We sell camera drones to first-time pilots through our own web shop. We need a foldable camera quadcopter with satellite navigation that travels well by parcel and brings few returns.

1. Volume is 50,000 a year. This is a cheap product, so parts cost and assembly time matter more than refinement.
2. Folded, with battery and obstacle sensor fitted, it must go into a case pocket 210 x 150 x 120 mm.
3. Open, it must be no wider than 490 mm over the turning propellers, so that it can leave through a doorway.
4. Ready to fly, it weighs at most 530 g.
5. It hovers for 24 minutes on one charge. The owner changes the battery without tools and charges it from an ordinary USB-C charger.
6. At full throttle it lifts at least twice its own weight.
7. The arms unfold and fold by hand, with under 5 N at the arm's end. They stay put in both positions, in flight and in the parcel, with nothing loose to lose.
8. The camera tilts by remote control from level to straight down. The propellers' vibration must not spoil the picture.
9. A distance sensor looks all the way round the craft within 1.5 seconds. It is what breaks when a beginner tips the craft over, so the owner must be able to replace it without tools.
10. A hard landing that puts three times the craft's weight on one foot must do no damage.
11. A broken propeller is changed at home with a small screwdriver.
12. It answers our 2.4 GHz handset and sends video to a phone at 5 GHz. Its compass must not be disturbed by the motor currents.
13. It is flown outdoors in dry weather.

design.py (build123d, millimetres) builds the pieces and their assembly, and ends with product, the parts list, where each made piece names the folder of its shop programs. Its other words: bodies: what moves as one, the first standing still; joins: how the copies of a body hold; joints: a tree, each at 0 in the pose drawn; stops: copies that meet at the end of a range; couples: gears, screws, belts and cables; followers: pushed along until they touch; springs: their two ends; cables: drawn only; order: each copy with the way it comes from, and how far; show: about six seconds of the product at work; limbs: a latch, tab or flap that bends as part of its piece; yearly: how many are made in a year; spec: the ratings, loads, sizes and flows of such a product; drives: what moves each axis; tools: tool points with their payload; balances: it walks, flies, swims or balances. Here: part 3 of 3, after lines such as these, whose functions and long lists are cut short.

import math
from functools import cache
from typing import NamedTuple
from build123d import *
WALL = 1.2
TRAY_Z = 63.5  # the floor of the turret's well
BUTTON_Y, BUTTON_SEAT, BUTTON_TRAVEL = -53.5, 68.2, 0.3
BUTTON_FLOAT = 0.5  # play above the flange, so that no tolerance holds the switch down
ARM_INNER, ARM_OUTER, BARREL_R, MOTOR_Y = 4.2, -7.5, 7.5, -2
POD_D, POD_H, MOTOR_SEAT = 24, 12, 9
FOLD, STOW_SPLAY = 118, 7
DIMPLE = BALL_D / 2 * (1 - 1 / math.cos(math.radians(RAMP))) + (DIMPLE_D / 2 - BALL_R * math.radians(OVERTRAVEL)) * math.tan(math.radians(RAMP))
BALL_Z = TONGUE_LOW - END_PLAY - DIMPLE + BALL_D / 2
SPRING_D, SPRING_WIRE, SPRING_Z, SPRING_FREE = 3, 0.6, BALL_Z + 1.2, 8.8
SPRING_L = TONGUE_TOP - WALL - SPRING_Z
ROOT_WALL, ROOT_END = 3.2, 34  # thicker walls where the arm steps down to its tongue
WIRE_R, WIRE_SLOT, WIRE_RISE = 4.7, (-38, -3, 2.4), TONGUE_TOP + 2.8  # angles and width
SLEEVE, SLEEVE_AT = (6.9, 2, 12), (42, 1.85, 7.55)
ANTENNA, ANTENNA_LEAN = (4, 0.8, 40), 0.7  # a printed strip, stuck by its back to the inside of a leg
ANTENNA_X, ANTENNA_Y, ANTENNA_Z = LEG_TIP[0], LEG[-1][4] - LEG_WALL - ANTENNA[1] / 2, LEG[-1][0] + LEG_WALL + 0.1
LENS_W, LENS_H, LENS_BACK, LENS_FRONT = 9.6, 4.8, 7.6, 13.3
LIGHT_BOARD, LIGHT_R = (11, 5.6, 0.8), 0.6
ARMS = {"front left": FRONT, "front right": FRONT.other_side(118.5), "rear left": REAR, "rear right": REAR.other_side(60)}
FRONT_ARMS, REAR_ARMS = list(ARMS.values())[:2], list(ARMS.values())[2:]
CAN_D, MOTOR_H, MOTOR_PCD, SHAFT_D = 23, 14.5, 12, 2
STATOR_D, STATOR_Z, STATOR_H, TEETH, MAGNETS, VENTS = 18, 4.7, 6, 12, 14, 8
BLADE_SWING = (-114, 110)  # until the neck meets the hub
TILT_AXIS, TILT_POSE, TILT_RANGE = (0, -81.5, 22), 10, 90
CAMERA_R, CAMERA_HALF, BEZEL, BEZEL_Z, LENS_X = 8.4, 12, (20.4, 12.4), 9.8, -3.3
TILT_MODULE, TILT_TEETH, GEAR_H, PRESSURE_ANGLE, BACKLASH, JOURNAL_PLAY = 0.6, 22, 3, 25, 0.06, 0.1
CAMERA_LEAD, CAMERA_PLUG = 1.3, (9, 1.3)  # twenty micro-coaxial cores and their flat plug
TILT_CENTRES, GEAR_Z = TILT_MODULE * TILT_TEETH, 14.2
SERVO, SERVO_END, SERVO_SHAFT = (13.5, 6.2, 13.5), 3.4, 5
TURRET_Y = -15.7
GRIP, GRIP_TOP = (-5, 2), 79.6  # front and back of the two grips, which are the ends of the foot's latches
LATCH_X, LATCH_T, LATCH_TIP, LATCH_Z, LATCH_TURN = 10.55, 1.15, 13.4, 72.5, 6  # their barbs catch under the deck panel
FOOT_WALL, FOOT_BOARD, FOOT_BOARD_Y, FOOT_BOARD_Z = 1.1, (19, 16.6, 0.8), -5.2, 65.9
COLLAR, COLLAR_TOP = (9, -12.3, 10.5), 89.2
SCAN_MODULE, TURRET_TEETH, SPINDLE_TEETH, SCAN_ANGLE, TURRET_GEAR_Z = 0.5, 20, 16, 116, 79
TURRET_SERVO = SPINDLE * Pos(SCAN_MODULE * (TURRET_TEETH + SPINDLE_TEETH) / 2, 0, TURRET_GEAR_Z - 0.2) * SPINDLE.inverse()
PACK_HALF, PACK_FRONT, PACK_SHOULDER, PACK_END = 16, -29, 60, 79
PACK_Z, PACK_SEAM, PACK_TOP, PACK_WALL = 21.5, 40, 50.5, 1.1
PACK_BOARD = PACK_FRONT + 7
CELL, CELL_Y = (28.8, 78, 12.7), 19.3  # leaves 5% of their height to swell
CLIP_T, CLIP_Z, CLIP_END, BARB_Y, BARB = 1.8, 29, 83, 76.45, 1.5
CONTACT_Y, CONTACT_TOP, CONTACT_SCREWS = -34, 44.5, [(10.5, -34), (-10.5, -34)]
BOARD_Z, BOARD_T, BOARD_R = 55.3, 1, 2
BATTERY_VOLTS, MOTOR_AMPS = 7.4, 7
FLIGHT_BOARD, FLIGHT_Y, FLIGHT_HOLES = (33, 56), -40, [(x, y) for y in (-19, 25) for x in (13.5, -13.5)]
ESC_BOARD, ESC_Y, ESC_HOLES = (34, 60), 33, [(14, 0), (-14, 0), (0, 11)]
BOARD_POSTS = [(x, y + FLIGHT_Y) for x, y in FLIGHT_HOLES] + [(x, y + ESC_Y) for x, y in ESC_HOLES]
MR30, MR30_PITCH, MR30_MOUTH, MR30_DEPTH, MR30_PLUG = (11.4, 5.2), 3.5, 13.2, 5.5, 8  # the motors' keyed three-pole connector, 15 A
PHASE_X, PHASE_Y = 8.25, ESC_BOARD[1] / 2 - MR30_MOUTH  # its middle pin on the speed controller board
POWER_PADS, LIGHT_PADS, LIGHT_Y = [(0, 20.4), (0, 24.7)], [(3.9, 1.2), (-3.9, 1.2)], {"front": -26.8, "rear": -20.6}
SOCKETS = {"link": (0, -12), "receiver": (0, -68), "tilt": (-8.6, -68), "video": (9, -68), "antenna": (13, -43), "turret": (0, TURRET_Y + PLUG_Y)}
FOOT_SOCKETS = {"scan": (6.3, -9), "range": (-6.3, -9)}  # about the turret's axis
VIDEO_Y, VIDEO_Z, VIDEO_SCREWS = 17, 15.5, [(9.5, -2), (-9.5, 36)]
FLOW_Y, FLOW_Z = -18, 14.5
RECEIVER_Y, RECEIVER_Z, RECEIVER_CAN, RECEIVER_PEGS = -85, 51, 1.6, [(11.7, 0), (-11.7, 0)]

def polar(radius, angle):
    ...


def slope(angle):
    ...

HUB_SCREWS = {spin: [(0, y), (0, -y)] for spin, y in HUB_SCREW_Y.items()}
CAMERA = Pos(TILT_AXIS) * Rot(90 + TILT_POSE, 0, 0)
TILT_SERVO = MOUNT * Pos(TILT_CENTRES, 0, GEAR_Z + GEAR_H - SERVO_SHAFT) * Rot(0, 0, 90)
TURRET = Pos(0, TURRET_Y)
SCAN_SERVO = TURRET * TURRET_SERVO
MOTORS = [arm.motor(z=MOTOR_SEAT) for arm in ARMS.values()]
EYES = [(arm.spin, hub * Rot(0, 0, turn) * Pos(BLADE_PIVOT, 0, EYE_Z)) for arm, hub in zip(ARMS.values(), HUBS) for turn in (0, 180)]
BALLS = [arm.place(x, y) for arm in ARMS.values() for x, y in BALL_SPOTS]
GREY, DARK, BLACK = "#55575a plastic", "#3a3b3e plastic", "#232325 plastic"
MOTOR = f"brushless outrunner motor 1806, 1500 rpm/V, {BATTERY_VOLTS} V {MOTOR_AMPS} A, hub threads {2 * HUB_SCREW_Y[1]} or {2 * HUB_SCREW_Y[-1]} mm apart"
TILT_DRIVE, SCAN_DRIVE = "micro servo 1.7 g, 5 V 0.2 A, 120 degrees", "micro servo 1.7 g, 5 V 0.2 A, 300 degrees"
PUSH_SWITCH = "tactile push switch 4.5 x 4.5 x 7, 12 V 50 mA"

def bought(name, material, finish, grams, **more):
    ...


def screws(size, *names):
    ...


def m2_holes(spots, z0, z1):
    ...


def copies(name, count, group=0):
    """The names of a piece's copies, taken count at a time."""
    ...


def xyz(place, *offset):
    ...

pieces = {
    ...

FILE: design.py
    "Motor stator": bought(MOTOR, "steel", "steel", 5.2),
    "Motor winding": bought(MOTOR, "copper", "copper", 3.4),
    "Motor bearing": bought(MOTOR, "steel", "steel", 0.2),
    "Clockwise bell": bought(MOTOR, "steel", "aluminium", 5.4, threads=m2_holes(HUB_SCREWS[-1], MOTOR_H, MOTOR_H - 2.6)),
    "Anticlockwise bell": bought(MOTOR, "steel", "aluminium", 5.4, threads=m2_holes(HUB_SCREWS[1], MOTOR_H, MOTOR_H - 2.6)),
    "Motor magnets": bought(MOTOR, "steel", "nickel", 3.2),
    "Motor clip": bought(MOTOR, "steel", "steel", 0.03),
    "Tilt servo": bought(TILT_DRIVE, "ABS", BLACK, 1.6),
    "Tilt servo output": bought(TILT_DRIVE, "acetal (POM)", "white plastic", 0.1),
    "Scan servo": bought(SCAN_DRIVE, "ABS", BLACK, 1.6),
    "Scan servo output": bought(SCAN_DRIVE, "acetal (POM)", "white plastic", 0.1),
    "Power switch": bought(PUSH_SWITCH, "PA6", BLACK, 0.1),
    "Switch plunger": bought(PUSH_SWITCH, "PA6", BLACK, 0.02),
    "Camera module": bought("camera module 4K with lens, 3.3 V 0.15 A", "PC", "#16201f plastic", 1.5),
    "Range sensor": bought("infrared laser ranging module, 3.3 V 40 mA", "PC", "#1c1e1d plastic", 1.5),
    "Flow camera": bought("optical flow camera module, 3.3 V 30 mA", "PC", BLACK, 1.2),
    "Video module": bought("video encoder and 5 GHz Wi-Fi module with aluminium heat spreader, 5 V 0.35 A", "aluminium", "aluminium", 10),
    "Satellite receiver": bought("GPS and GLONASS receiver module with compass and 18 mm patch, 3.3 V 40 mA", "ceramic", "#c9b48a plastic", 8),
    "Antenna": bought("printed dual-band dipole antenna, 2.4 and 5 GHz, with coaxial lead and U.FL plug", "FR4", "green", 0.8),
    "Cell": bought("lithium polymer pouch cell 3.7 V 3500 mAh 10C", "aluminium", "aluminium", 64),
    "Protection module": bought("2S lithium protection and USB-C charging module with thermistor and blade socket, 30 A", "FR4", "green", 4),
    "Contact block": bought("battery blade connector, 4 blades, 30 A", "PA6", BLACK, 2),
    "Motor socket": bought("AMASS MR30PW-M three-pole board connector, 15 A", "PA6", "#e0b020 plastic", 1.1),
    "Motor plug": bought("AMASS MR30-FB three-pole plug, 15 A", "PA6", "#e0b020 plastic", 0.9),
    "Turret plug": bought("stacking pin header 2 x 3, 2 mm pitch, 2 A", "PA6", BLACK, 0.2),
    "Turret socket": bought("pin socket 2 x 3, 2 mm pitch, 2 A", "PA6", BLACK, 0.2),
    "Motor screw": bought("washer-head screw M2x4, cross recess", "steel", "blackened steel", 0.24, threads=[{"male": True, "d": 2, "pitch": 0.4, "from": [0, 0, 0], "to": [0, 0, -4]}]),
    **screws("ISO7045 M2x4", "Hub screw"),
    **screws("TAPPING 2x8", "Shell screw"),
    **screws("TAPPING 1.7x6", "Blade screw", "Arm screw", "Panel screw", "Contact screw"),
    **screws("TAPPING 1.7x5", "Belly screw", "Tunnel screw", "Board screw", "Video screw", "Plate screw"),
    **screws("TAPPING 1.4x5", "Camera screw", "Head screw", "Pedestal screw"),
}

UP, DOWN, LEFT, RIGHT, FORE, AFT = [0, 0, 1], [0, 0, -1], [1, 0, 0], [-1, 0, 0], [0, -1, 0], [0, 1, 0]


def put(names, way=None, travel=20):
    return {"put": [names] if isinstance(names, str) else names, **({"from": list(way), "travel": travel} if way else {})}


def group(name, *steps):
    return {"group": name, "steps": list(steps)}


def stowed(name):
    """Rotor and blade angles that lay an arm's two blades along it."""
    arm = ARMS[name]
    heading = arm.angle + 180 + arm.hand * STOW_SPLAY
    turn = (heading - 90 - arm.propeller + 90) % 180 - 90
    first = 90 if (arm.propeller + turn + 90 - heading + 1) % 360 < 2 else -90
    return {f"{name} rotor": turn * arm.spin, f"{name} blade 1": first, f"{name} blade 2": -first}


bodies, joins, joints, stops, followers, springs, drives, arm_steps, propeller_steps = {"fuselage": []}, [], [], [], [], [], [], [], []
blade_count = {1: 0, -1: 0}

for k, (name, arm) in enumerate(ARMS.items()):
    front, n = arm.pivot[1] < 0, k + 1
    shell, cover = f"{name.capitalize()} arm-1", f"{name.capitalize()} {'leg' if front else 'cover'}-1"
    fixed = [f"Motor base-{n}", f"Motor stator-{n}", f"Motor winding-{n}", *copies("Motor bearing", 2, k)]
    hand = "Anticlockwise" if arm.spin > 0 else "Clockwise"
    blades = copies(f"{hand} blade", 2, blade_count[arm.spin])
    blade_count[arm.spin] += 1
    bell, hub = (f"{hand} {part}-{blade_count[arm.spin]}" for part in ("bell", "hub"))
    turning = [bell, f"Motor magnets-{n}", f"Motor clip-{n}"]
    in_leg = [f"Antenna-{n}", f"Foot pad-{n}"] if front else []
    bodies[f"{name} arm"] = [shell, cover, *fixed, *in_leg, f"Light lens-{n}", f"Light board-{n}", f"Wire sleeve-{n}",
                             *copies("Detent spring", 2, k), *copies("Motor screw", 4, k), *copies("Arm screw", 4, k)]
    bodies[f"{name} rotor"] = [*turning, hub, f"Hub cap-{n}", *copies("Hub screw", 2, k), *copies("Blade screw", 2, k)]
    joins += [[f"Light lens-{n}", cover, "glue"], [f"Light board-{n}", f"Light lens-{n}", "glue"], [f"Wire sleeve-{n}", shell, "glue"], *([piece, cover, "glue"] for piece in in_leg)]
    joins += [[f"Motor socket-{n}", "Speed controller board-1", "solder"], [f"Motor plug-{n}", f"Motor socket-{n}", "press"]]
    # The screws that go into the motor come with a dry locking patch: a liquid locker would crack the ABS
    joins += [[screw_copy, part, "glue"] for kind, count, part in (("Motor screw", 4, fixed[0]), ("Hub screw", 2, turning[0])) for screw_copy in copies(kind, count, k)]
    rear = name.replace("front", "rear")
    first = {**stowed(rear), **({f"{rear} fold": FOLD} if front else {})}
    joints += [
        {"name": f"{name} fold", "type": "hinge", "on": "fuselage", "moves": f"{name} arm", "at": xyz(arm.place(z=8)), "axis": [0, 0, arm.hand], "range": [0, FOLD],
         "after": first, "holds_by": [f"Detent ball-{2 * n}", f"Detent plate-{n}"]},
        {"name": f"{name} rotor", "type": "hinge", "on": f"{name} arm", "moves": f"{name} rotor", "at": xyz(MOTORS[k], 0, 0, 6), "axis": [0, 0, arm.spin]}]
    for b, piece in enumerate(blades):
        bodies[f"{name} blade {b + 1}"] = [piece]
        joints.append({"name": f"{name} blade {b + 1}", "type": "hinge", "on": f"{name} rotor", "moves": f"{name} blade {b + 1}", "at": xyz(EYES[2 * k + b][1]), "axis": UP,
                       "range": sorted(arm.spin * end for end in BLADE_SWING)})
        stops += [{"joint": f"{name} blade {b + 1}", "at": arm.spin * end, "between": [piece, hub]} for end in BLADE_SWING]
    stops += [{"joint": f"{name} fold", "at": end, "between": [shell, "Hull-1"]} for end in (0, FOLD)]
    for b, (ball_copy, spring_copy) in enumerate(zip(copies("Detent ball", 2, k), copies("Detent spring", 2, k))):
        detent, at = f"{name} detent {b + 1}", BALLS[2 * k + b]
        bodies[detent] = [ball_copy]
        joints.append({"name": detent, "type": "slide", "on": f"{name} arm", "moves": detent, "at": xyz(at, 0, 0, BALL_Z), "axis": UP, "range": [-0.3, DIMPLE + 0.1]})
        followers.append({"joint": detent, "between": [ball_copy, f"Detent plate-{n}"], "toward": -1})
        springs.append({"copy": spring_copy, "from": [detent, xyz(at, 0, 0, SPRING_Z)], "to": [f"{name} arm", xyz(at, 0, 0, SPRING_Z + SPRING_L)]})
    # A propeller lifts 117 g at 4900 rpm and 0.014 N m, and about 310 g at 8000 rpm
    drives.append({"joint": f"{name} rotor", "by": [f"Motor stator-{n}", bell], "rated": 0.025, "peak": 0.045, "speed": 48000})
    arm_steps += [
        group(f"{name} light", put(f"Light lens-{n}"), put(f"Light board-{n}", polar(-1, arm.angle) + (0,))),
        group(f"{name} underside", put(cover), *([put(in_leg[0], UP, 60), put(in_leg[1], DOWN)] if front else []), put(f"@{name} light", UP)),
        # The arm is built on its back, so springs and balls drop in; pressing the plate down and clipping it makes them captive.
        # The motor's wires are threaded through pod and tongue and get their plug here, on the bench.
        group(f"{name} arm", put(shell), put(fixed + turning, UP), put(copies("Motor screw", 4, k), DOWN), put(f"Wire sleeve-{n}", DOWN), put(f"Hinge pin-{n}", UP, 30),
              put(copies("Detent spring", 2, k), DOWN), put(f"@{name} underside", DOWN), put(copies("Arm screw", 4, k), DOWN, 60),
              put(copies("Detent ball", 2, k), DOWN), put(f"Detent plate-{n}", DOWN), put(f"Pin clip-{n}", polar(-1, arm.angle) + (0,), 10)),
        put(f"@{name} arm", UP, 70), put(f"Motor plug-{n}", FORE if front else AFT, MR30_DEPTH + 0.5)]
    propeller_steps += [
        group(f"{name} propeller", put(f"Hub cap-{n}"), put(blades, DOWN), put(hub, DOWN), put(copies("Blade screw", 2, k), DOWN)),
        put(f"@{name} propeller", UP), put(copies("Hub screw", 2, k), UP)]

bodies |= {
    "camera": ["Camera front-1", "Camera back-1", "Camera window-1", "Camera module-1", "Camera gear-1", "Camera bush-1", *copies("Camera screw", 2)],
    "tilt servo": ["Tilt servo output-1", "Servo gear-1"],
    "turret module": ["Turret foot-1", "Turret pedestal-1", "Turret collar-1", "Turret board-1", "Turret plug-1", "Scan servo-1", *copies("Pedestal screw", 2)],
    "turret": ["Turret base-1", "Turret cover-1", "Turret bezel-1", "Turret face-1", "Range sensor-1", "Spindle gear-1", *copies("Head screw", 2)],
    "scan servo": ["Scan servo output-1", "Turret gear-1"],
    "button": ["Power button-1", "Switch plunger-1"],
    "battery": ["Battery case-1", "Battery lid-1", "Protection module-1", *copies("Cell", 2)]}
joins += [
    ["Nose strip-1", "Hull-1", "glue"], ["Foot pad-3", "Hull-1", "glue"], ["Foot pad-4", "Hull-1", "glue"],
    ["Flow camera-1", "Belly cover-1", "glue"], ["Satellite receiver-1", "Hull-1", "glue"], ["Battery cushion-1", "Contact block-1", "glue"],
    ["Power switch-1", "Flight board-1", "solder"], ["Power button-1", "Switch plunger-1", "press"],
    ["Turret socket-1", "Flight board-1", "solder"], ["Turret plug-1", "Turret board-1", "solder"],
    ["Camera window-1", "Camera front-1", "glue"], ["Camera module-1", "Camera front-1", "glue"],
    ["Camera gear-1", "Camera front-1", "press"], ["Camera bush-1", "Camera front-1", "press"],
    ["Servo gear-1", "Tilt servo output-1", "press"], ["Left cheek cap-1", "Camera yoke-1", "glue"], ["Right cheek cap-1", "Camera yoke-1", "glue"],
    # The dampers' heads are stretched and pulled through their holes
    *([damper, holder, "snap"] for damper in copies("Damper", 4) for holder in ("Damper plate-1", "Hull-1")),
    ["Turret collar-1", "Turret pedestal-1", "glue"], ["Turret bezel-1", "Turret cover-1", "glue"], ["Turret face-1", "Turret cover-1", "glue"],
    ["Spindle gear-1", "Turret base-1", "press"], ["Range sensor-1", "Turret base-1", "glue"], ["Turret gear-1", "Scan servo output-1", "press"],
    # The ultrasonic weld's energy director is left off the rim
    ["Battery lid-1", "Battery case-1", "weld"], ["Cell-1", "Battery case-1", "glue"], ["Cell-2", "Cell-1", "glue"], ["Protection module-1", "Battery case-1", "glue"]]
CLIPS, LATCHES = {"left clip": 1, "right clip": -1}, {"left grip": 1, "right grip": -1}
CLIP_TURN = 5
joints += [
    {"name": "camera tilt", "type": "hinge", "on": "fuselage", "moves": "camera", "at": list(TILT_AXIS), "axis": LEFT, "range": [-TILT_POSE, TILT_RANGE - TILT_POSE]},
    {"name": "tilt servo", "type": "hinge", "on": "fuselage", "moves": "tilt servo", "at": xyz(TILT_SERVO), "axis": LEFT},
    # The latches hold the turret down; with its grips squeezed it is lifted out by hand
    {"name": "turret module", "type": "slide", "on": "fuselage", "moves": "turret module", "at": xyz(TURRET, 0, 0, TRAY_Z + 4), "axis": UP, "range": [0, 22], "comes_out": True,
     "after": dict.fromkeys(LATCHES, LATCH_TURN), "holds_by": "hand"},
    {"name": "turret scan", "type": "hinge", "on": "turret module", "moves": "turret", "at": xyz(TURRET, 0, 0, COLLAR_TOP - 2), "axis": UP, "range": [-180, 180]},
    {"name": "scan servo", "type": "hinge", "on": "turret module", "moves": "scan servo", "at": xyz(SCAN_SERVO), "axis": UP},
    {"name": "power button", "type": "slide", "on": "fuselage", "moves": "button", "at": [0, BUTTON_Y, BUTTON_SEAT], "axis": DOWN, "range": [-BUTTON_FLOAT, BUTTON_TRAVEL], "holds_by": ["Switch plunger-1", "Power switch-1"]},
    {"name": "battery", "type": "slide", "on": "fuselage", "moves": "battery", "at": [0, 25, PACK_SEAM], "axis": AFT, "range": [0, 112], "comes_out": True, "after": dict.fromkeys(CLIPS, CLIP_TURN)}]
stops += [
    {"joint": "power button", "at": -BUTTON_FLOAT, "between": ["Power button-1", "Upper shell-1"]},
    {"joint": "power button", "at": BUTTON_TRAVEL, "between": ["Switch plunger-1", "Power switch-1"]},
    {"joint": "turret module", "at": 0, "between": ["Turret foot-1", "Upper shell-1"]},
    {"joint": "battery", "at": 0, "between": ["Battery lid-1", "Battery tunnel-1"]}]
drives += [
    {"joint": "camera tilt", "by": ["Tilt servo-1", "Tilt servo output-1"], "rated": 0.005, "peak": 0.012, "speed": 30},
    {"joint": "turret scan", "by": ["Scan servo-1", "Scan servo output-1"], "rated": 0.004, "peak": 0.009, "speed": 360}]

LINE_OF_SIGHT = [0, -math.cos(math.radians(TILT_POSE)), -math.sin(math.radians(TILT_POSE))]
BEHIND = [-v for v in LINE_OF_SIGHT]
order = [
    put("Hull-1"), put("Nose strip-1", UP), put("Satellite receiver-1", UP), put(["Foot pad-3", "Foot pad-4"], DOWN),
    group("camera", put("Camera front-1"), put("Camera window-1", LINE_OF_SIGHT), put("Camera module-1", BEHIND), put("Camera back-1", BEHIND), put(copies("Camera screw", 2), BEHIND)),
    group("camera mount", put("Camera yoke-1"), put("@camera", FORE, 30), put("Camera bush-1", RIGHT), put("Camera gear-1", LEFT), put(["Tilt servo-1", "Tilt servo output-1"], RIGHT, 45),
          put("Servo gear-1", LEFT), put("Left cheek cap-1", LEFT), put("Right cheek cap-1", RIGHT, 25), put("Damper plate-1", UP), put(copies("Plate screw", 2), UP), put(copies("Damper", 4), UP)),
    put("@camera mount", DOWN, 40),
    group("contacts", put("Contact block-1"), put("Battery cushion-1", AFT, 10)),
    group("tunnel", put("Battery tunnel-1"), put("@contacts", DOWN, 40), put(copies("Contact screw", 2), DOWN, 40)),
    put("@tunnel", UP, 60), put(copies("Tunnel screw", 4), UP, 50),
    group("flight board", put("Flight board-1"), put(["Power switch-1", "Switch plunger-1"], UP), put("Turret socket-1", UP)),
    group("speed controller", put("Speed controller board-1"), put(copies("Motor socket", 4), UP)),
    put("@flight board", UP), put("@speed controller", UP), put(copies("Board screw", len(BOARD_POSTS)), UP), put("Power button-1", UP),
    *arm_steps,
    group("top", put("Upper shell-1"), put("Deck panel-1", UP, 30), put(copies("Panel screw", 2), DOWN, 60)),
    put("@top", UP, 70), put(copies("Shell screw", 6), DOWN, 60),
    group("belly", put("Belly cover-1"), put(["Video module-1", "Flow camera-1"], UP), put(copies("Video screw", 2), UP)),
    put("@belly", DOWN), put(copies("Belly screw", 4), DOWN),
    *propeller_steps,
    group("pedestal", put("Turret pedestal-1"), put("Turret collar-1", UP), put("Spindle gear-1", DOWN, 30), put("Turret base-1", UP), put("Range sensor-1", UP), put("Turret cover-1", UP),
          put(copies("Head screw", 2), UP), put("Turret bezel-1", FORE), put("Turret face-1", FORE)),
    group("turret board", put("Turret board-1"), put("Turret plug-1", DOWN)),
    group("turret", put("Turret foot-1"), put("@turret board", UP), put(["Scan servo-1", "Scan servo output-1"], UP), put("Turret gear-1", UP),
          put("@pedestal", UP, 30), put(copies("Pedestal screw", 2), DOWN)),
    put("@turret", UP, 25),
    group("battery", put("Battery case-1"), put("Protection module-1", UP, 30), put("Cell-1", UP, 30), put("Cell-2", UP, 30), put("Battery lid-1", UP)),
    put("@battery", AFT, 115)]


def lead(d, colour, *corners):
    """A cable along straight runs between corners (body, point), with a bend at each."""
    points = [Vector(point) for _, point in corners]
    ways = [(b - a).normalized() for a, b in zip(points, points[1:])]
    runs = [(b - a).length for a, b in zip(points, points[1:])]
    legs = [0, *(3.4 * d * slope(a.get_angle(b) / 2) for a, b in zip(ways, ways[1:])), 0]
    room = [run / (a + b) if a + b else 1 for run, a, b in zip(runs, legs, legs[1:])]
    through = [(corners[0][0], points[0], ways[0])]
    for k in range(1, len(points) - 1):
        leg_length = legs[k] * min(room[k - 1], room[k], 2.5) * 0.96
        through += [(corners[k][0], points[k] - ways[k - 1] * leg_length, ways[k - 1]), (corners[k][0], points[k] + ways[k] * leg_length, ways[k])]
    through.append((corners[-1][0], points[-1], ways[-1]))
    return {"d": d, "finish": f"{colour} rubber", "through": [[body, [round(v, 2) for v in point], [round(v, 3) for v in way]] for body, point, way in through]}


def fixed_run(*points, side=1):
    return [("fuselage", (side * x, y, z)) for x, y, z in points]


def along_arm(name, start, z, angle):
    """From the pod through the sleeve, up through the tongue's slot at that angle, and round the pin's boss. Folding slackens it."""
    arm, (sleeve_x, y, _) = ARMS[name], SLEEVE_AT
    points = [*((arm.length + x, MOTOR_Y + v, w) for x, v, w in start), (sleeve_x + SLEEVE[2] + 5, y, z), (sleeve_x - 1, y, z), (ROOT_END + 1, 0.1, z), (28, 0.1, z), (11, -1.6, z),
              (*polar(WIRE_R, angle), z), (*polar(WIRE_R, angle), WIRE_RISE)]
    round_boss = [("fuselage", arm.point(*polar(WIRE_R + 1, turn), WIRE_RISE)) for turn in (15, 60, 105)]
    return [(f"{name} arm", arm.point(*point)) for point in points] + round_boss


def to_motor_plug(name, k):
    """From above the tongue to the arm's plug; k counts its poles from the middle of the board outward."""
    arm, x, z = ARMS[name], PHASE_X + (k - 1) * MR30_PITCH, BOARD_Z + BOARD_T + MR30[1] / 2
    side, rise, reach = math.copysign(1, arm.pivot[0]), arm.pivot[2] + WIRE_RISE, PHASE_Y + MR30_MOUTH + MR30_PLUG
    if arm in FRONT_ARMS:
        y = ESC_Y - reach
        return fixed_run((22 + 1.3 * k, -27, rise), (17.6 + 1.3 * k, y - 8.6 + 1.4 * k, z + 0.6), (x, y - 6.2 + 1.2 * k, z), (x, y, z), side=side)
    y, lane = ESC_Y + reach, 52.8 + 1.2 * k
    return fixed_run((19, 38 - 1.3 * k, rise), (19, 38 - 1.3 * k, lane), (17.8, y - 8, lane), (17.8, y + 4.2, lane), (x, y + 4.2, z), (x, y, z), side=side)


def to_light_socket(name, k):
    """k = 0 is the red lead, to pin 1. The right sockets are the left ones turned round, so their pin 1 lies toward the tail."""
    arm, z = ARMS[name], BOARD_Z + BOARD_T + 0.9
    side, rise = math.copysign(1, arm.pivot[0]), arm.pivot[2] + WIRE_RISE
    lane = 0.8 * (k if side > 0 else 1 - k)
    y = LIGHT_Y[name.split()[0]] + lane - 0.4
    way = [(24, y - 3, rise), (22, y, z)] if arm in FRONT_ARMS else [(19, 33 + lane, rise), (19, 33 + lane, z), (19.6 - lane, -5, z), (21.6 - lane, y, z)]
    return fixed_run(*way, (FLIGHT_BOARD[0] / 2, y, z), side=side)


def service_coil():
    """Three loose turns under the spindle take the head's half turn each way by bending, not by twisting."""
    corners = [(*polar(3.8, 60 * k - 150), 75.6 - 0.22 * k) for k in range(19)]
    x, y = FOOT_SOCKETS["range"]
    return [("turret module", (u, TURRET_Y + v, z)) for u, v, z in [(0, 0, 75.6), *corners, (-2.6, y + 1, 69.4), (x, y, FOOT_SOCKET_Z)]]


# Rails: the battery gives 7.4 V, 8 A in hover and 28 A at most, through the contact block, two 16 AWG leads and a shunt to the speed controller board.
# Its four bridges (35 A transistors with gate drivers, 2 W of loss in all at full throttle) feed the motors by three 24 AWG wires and an MR30 plug each.
# A bridge's controller cuts a motor whose back EMF fails; the flight board limits the throttle by the shunt's reading.
# The eight-core link takes 7.4 V through a 1.5 A one-shot fuse and the shunt's reading to the flight board, and brings back four speed signals and the power latch.
# The flight board makes 5 V, 2 A for the tilt servo and the video module, and 3.3 V, 0.6 A for its sensors and the receiver.
# The lights (5 V, 10 mA each, two wires and a plug to each arm) and the turret (5 V, 0.25 A, by its six-pole socket) each have a fuse of their own.
# The turret's board feeds scan servo and range sensor, whose bus is shared with nothing else. The video module feeds both cameras.
# The power button latches the 5 V rail and the bridges' controllers; held for three seconds it cuts both, whatever the controller does.
cables = []
for name, arm in ARMS.items():
    for k, colour in enumerate(("red", "yellow", "black")):
        y, z = 1.25 * (k - 1), 8.5 - 1.2 * k
        start = [(-7.4, y, MOTOR_SEAT + STATOR_Z - 0.8), (-8.6, y, 4.4), (-13, y + 0.4, 4.4), (-20, y + 2.9, 4.4)]
        cables.append(lead(1.1, colour, *along_arm(name, start, z, -13 - 13 * k), *to_motor_plug(name, k)))
    for k, colour in enumerate(("red", "black")):
        x, y = LIGHT_PADS[k]
        y, z = x * arm.hand, 10.2 - 0.7 * k
        start = [(LENS_BACK - LIGHT_BOARD[2], y, WALL + LIGHT_BOARD[1] / 2 + LIGHT_PADS[k][1]), (2, y, 4.9), (-3, 0.4 * y, 2.6), (-12, 1 + 0.2 * y, 2.4), (-18, 3.4 + 0.1 * y, 2.6), (-30, 3.4 + 0.1 * y, 6.5)]
        cables.append(lead(0.6, colour, *along_arm(name, start, z, 4 - 8 * k), *to_light_socket(name, k)))

SOCKET_Z, FOOT_SOCKET_Z = BOARD_Z + BOARD_T + 1.5, FOOT_BOARD_Z + FOOT_BOARD[2] + 2.5
FROM_LEG = [(ANTENNA_X, ANTENNA_Y + ANTENNA[2] * slope(ANTENNA_LEAN), ANTENNA_Z + ANTENNA[2]), (3.6, 1, -1), (-1, 0, 3.4), (-13, 0, 3.3), (-20, 2.4, 3.3)]
DOWN_BULKHEAD = [(-40.4, 49), (-39.6, 36), (-35, 19.6), (-10, 19.6), (VIDEO_Y - 21.5, VIDEO_Z + 2.6)]


def to_video(x):
    return fixed_run(*((x, y, z) for y, z in DOWN_BULKHEAD))


cables += [
    *(lead(2, colour, *fixed_run((start, CONTACT_Y + 1, CONTACT_TOP), (start, CONTACT_Y + 1, 53.1), (lane, -12, 53.1), (lane, y - 6, 53.1), (x, y, BOARD_Z - 1)))
      for (x, y), start, lane, colour in zip(POWER_PADS, (2.5, -2.5), (0, -2.1), ("red", "black"))),
    *(lead(0.7, colour, *fixed_run((k - 3.5, SOCKETS["link"][1], SOCKET_Z), (k - 3.5, SOCKETS["link"][1] + 2, SOCKET_Z), *((0.8 * (k // 2 - 1.5), y, SOCKET_Z + 0.6 + 0.8 * (k % 2)) for y in (-5.5, 20)),
                                   (k - 3.5, ESC_Y - 6, SOCKET_Z + 8), (k - 3.5, ESC_Y, SOCKET_Z + 8), (k - 3.5, ESC_Y, SOCKET_Z + 3)))
      for k, colour in enumerate(("red", "black", "white", "white", "white", "white", "yellow", "green"))),
    lead(0.9, "black", *fixed_run((14, RECEIVER_Y - 4, RECEIVER_Z + 2.9), (19, RECEIVER_Y - 4, RECEIVER_Z + 2.9), (19, -76, 59), (0, -75, 59), (*SOCKETS["receiver"], SOCKET_Z))),
    lead(0.8, "black", *along_arm("front left", FROM_LEG, 5, -24), *fixed_run((23, -33, 63.6), (17, -35, 60), (13, -38, SOCKET_Z), (*SOCKETS["antenna"], SOCKET_Z))),
    lead(0.8, "black", *along_arm("front right", FROM_LEG, 5, -24), *fixed_run((-20.5, -30.5, 63.8), (-19, -29, 52), (-18.9, -31, 42), (-18.6, -36.5, 38), (-15, -38.5, 31), (-8, -35, 19.6), (-8, -10, 19.6), (-8, VIDEO_Y - 21.5, VIDEO_Z + 2.6))),
    *(lead(0.7, colour, *fixed_run(*((SOCKETS["video"][0] + k - 1.5, SOCKETS["video"][1] - ahead, SOCKET_Z) for ahead in (0, 4.5)), (k, -72.5, 49), (k, -50, 49)), *to_video(k))
      for k, colour in enumerate(("red", "black", "white", "yellow"))),
    lead(0.5, "brown", *fixed_run((0, FLOW_Y + 5.5, FLOW_Z + 2), (0, VIDEO_Y - 21.5, VIDEO_Z + 1.6))),
    lead(CAMERA_LEAD, "black", ("camera", xyz(CAMERA, LENS_X - 4, 0, -0.6)), ("camera", xyz(CAMERA, -9.6, 0, 0)), ("camera", xyz(CAMERA, -13, 0, 0)),
         *fixed_run((-18, -81.5, 22), (-17, -70, 24), (-15.8, -69, 35), (-19, -68.5, 43), (-19, -68, 52.5), (-2, -69, 49.4), (-2, -46, 49.2)), *to_video(-2)),
    lead(0.9, "orange", *fixed_run((GEAR_Z + GEAR_H - SERVO_SHAFT - SERVO[2], -66.6, 27), (-16.4, -66.4, 27), (-16.4, -66.2, 35), (-20.6, -65, 43), (-20.6, -67, 52), (-17, -73, SOCKET_Z),
                                   (SOCKETS["tilt"][0], -73, SOCKET_Z), (*SOCKETS["tilt"], SOCKET_Z))),
    lead(0.9, "orange", *(("turret module", xyz(TURRET, *point)) for point in [(TURRET_SERVO.position.X + SERVO[0] - SERVO_END, TURRET_SERVO.position.Y, 72), (9.4, TURRET_SERVO.position.Y, 72),
                                                                              (9.2, -5, 70), (*FOOT_SOCKETS["scan"], FOOT_SOCKET_Z)])),
    lead(0.8, "black", ("turret", (0, TURRET_Y - 2.85, 97)), ("turret", (0, TURRET_Y, 97)), ("turret", (0, TURRET_Y, TURRET_GEAR_Z + 1)), *service_coil()),
    *(lead(1.2, colour, ("battery", (x, PACK_BOARD + 1, z)), ("battery", (x, CELL_Y - CELL[1] / 2, z))) for x, z, colour in ((8, 29, "red"), (-8, 29, "white"), (8, 42, "white"), (-8, 42, "black")))]

SPIN = {f"{name} rotor": 1080 for name in ARMS}
STOW = {joint: value + (1080 if joint.endswith("rotor") else 0) for name in ARMS for joint, value in stowed(name).items()}
product = {
    "name": "Folding camera quadcopter",
    "yearly": 50000,
    "pieces": pieces,
    "bodies": bodies,
    "joins": joins,
    "joints": joints,
    "stops": stops,
    "couples": [{"follows": "tilt servo", "drive": "camera tilt", "ratio": -1, "between": ["Servo gear-1", "Camera gear-1"]},
                {"follows": "scan servo", "drive": "turret scan", "ratio": -SPINDLE_TEETH / TURRET_TEETH, "between": ["Turret gear-1", "Spindle gear-1"]}],
    "followers": followers,
    "springs": springs,
    "limbs": [{"name": name, "of": "Battery case-1", "box": [[min(side * 13.5, side * 18), PACK_SHOULDER + 0.3, CLIP_Z - 1], [max(side * 13.5, side * 18), CLIP_END + 1, PACK_SEAM + 1]],
               "at": [side * (PACK_HALF - CLIP_T / 2), PACK_SHOULDER, PACK_SEAM], "axis": [0, 0, side], "range": [0, CLIP_TURN]} for name, side in CLIPS.items()]
    + [{"name": name, "of": "Turret foot-1", "box": [[min(side * 10.3, side * 14), GRIP[0] - 0.5, TRAY_Z + FOOT_WALL + 0.2], [max(side * 10.3, side * 14), GRIP[1] + 0.5, GRIP_TOP + 1]],
        "at": [side * (LATCH_X + LATCH_T / 2), sum(GRIP) / 2, TRAY_Z + FOOT_WALL], "axis": [0, -side, 0], "range": [0, LATCH_TURN]} for name, side in LATCHES.items()],
    "drives": drives,
    "tools": [{"on": "Camera front-1", "at": xyz(CAMERA, LENS_X, 0, BEZEL_Z), "payload_kg": 0}],
    "balances": True,
    "cables": cables,
    "order": order,
    "show": [{"move": {"power button": BUTTON_TRAVEL}, "seconds": 0.2},
             {"move": {"power button": 0}, "light": True, "seconds": 0.2},
             {"move": {**dict.fromkeys(SPIN, 540), "camera tilt": TILT_RANGE - TILT_POSE, "turret scan": 180}, "seconds": 1.5, "steady": True},
             {"move": {**SPIN, "camera tilt": -TILT_POSE, "turret scan": -180}, "seconds": 1.5, "steady": True},
             {"move": {**STOW, "camera tilt": 0, "turret scan": 0}, "seconds": 1},
             {"move": {"rear left fold": FOLD, "rear right fold": FOLD}, "seconds": 1},
             {"move": {"front left fold": FOLD, "front right fold": FOLD}, "seconds": 1}],
    "spec": {"grams": 468, "volts": BATTERY_VOLTS, "watts": 62, "run_hours": 0.376},
}
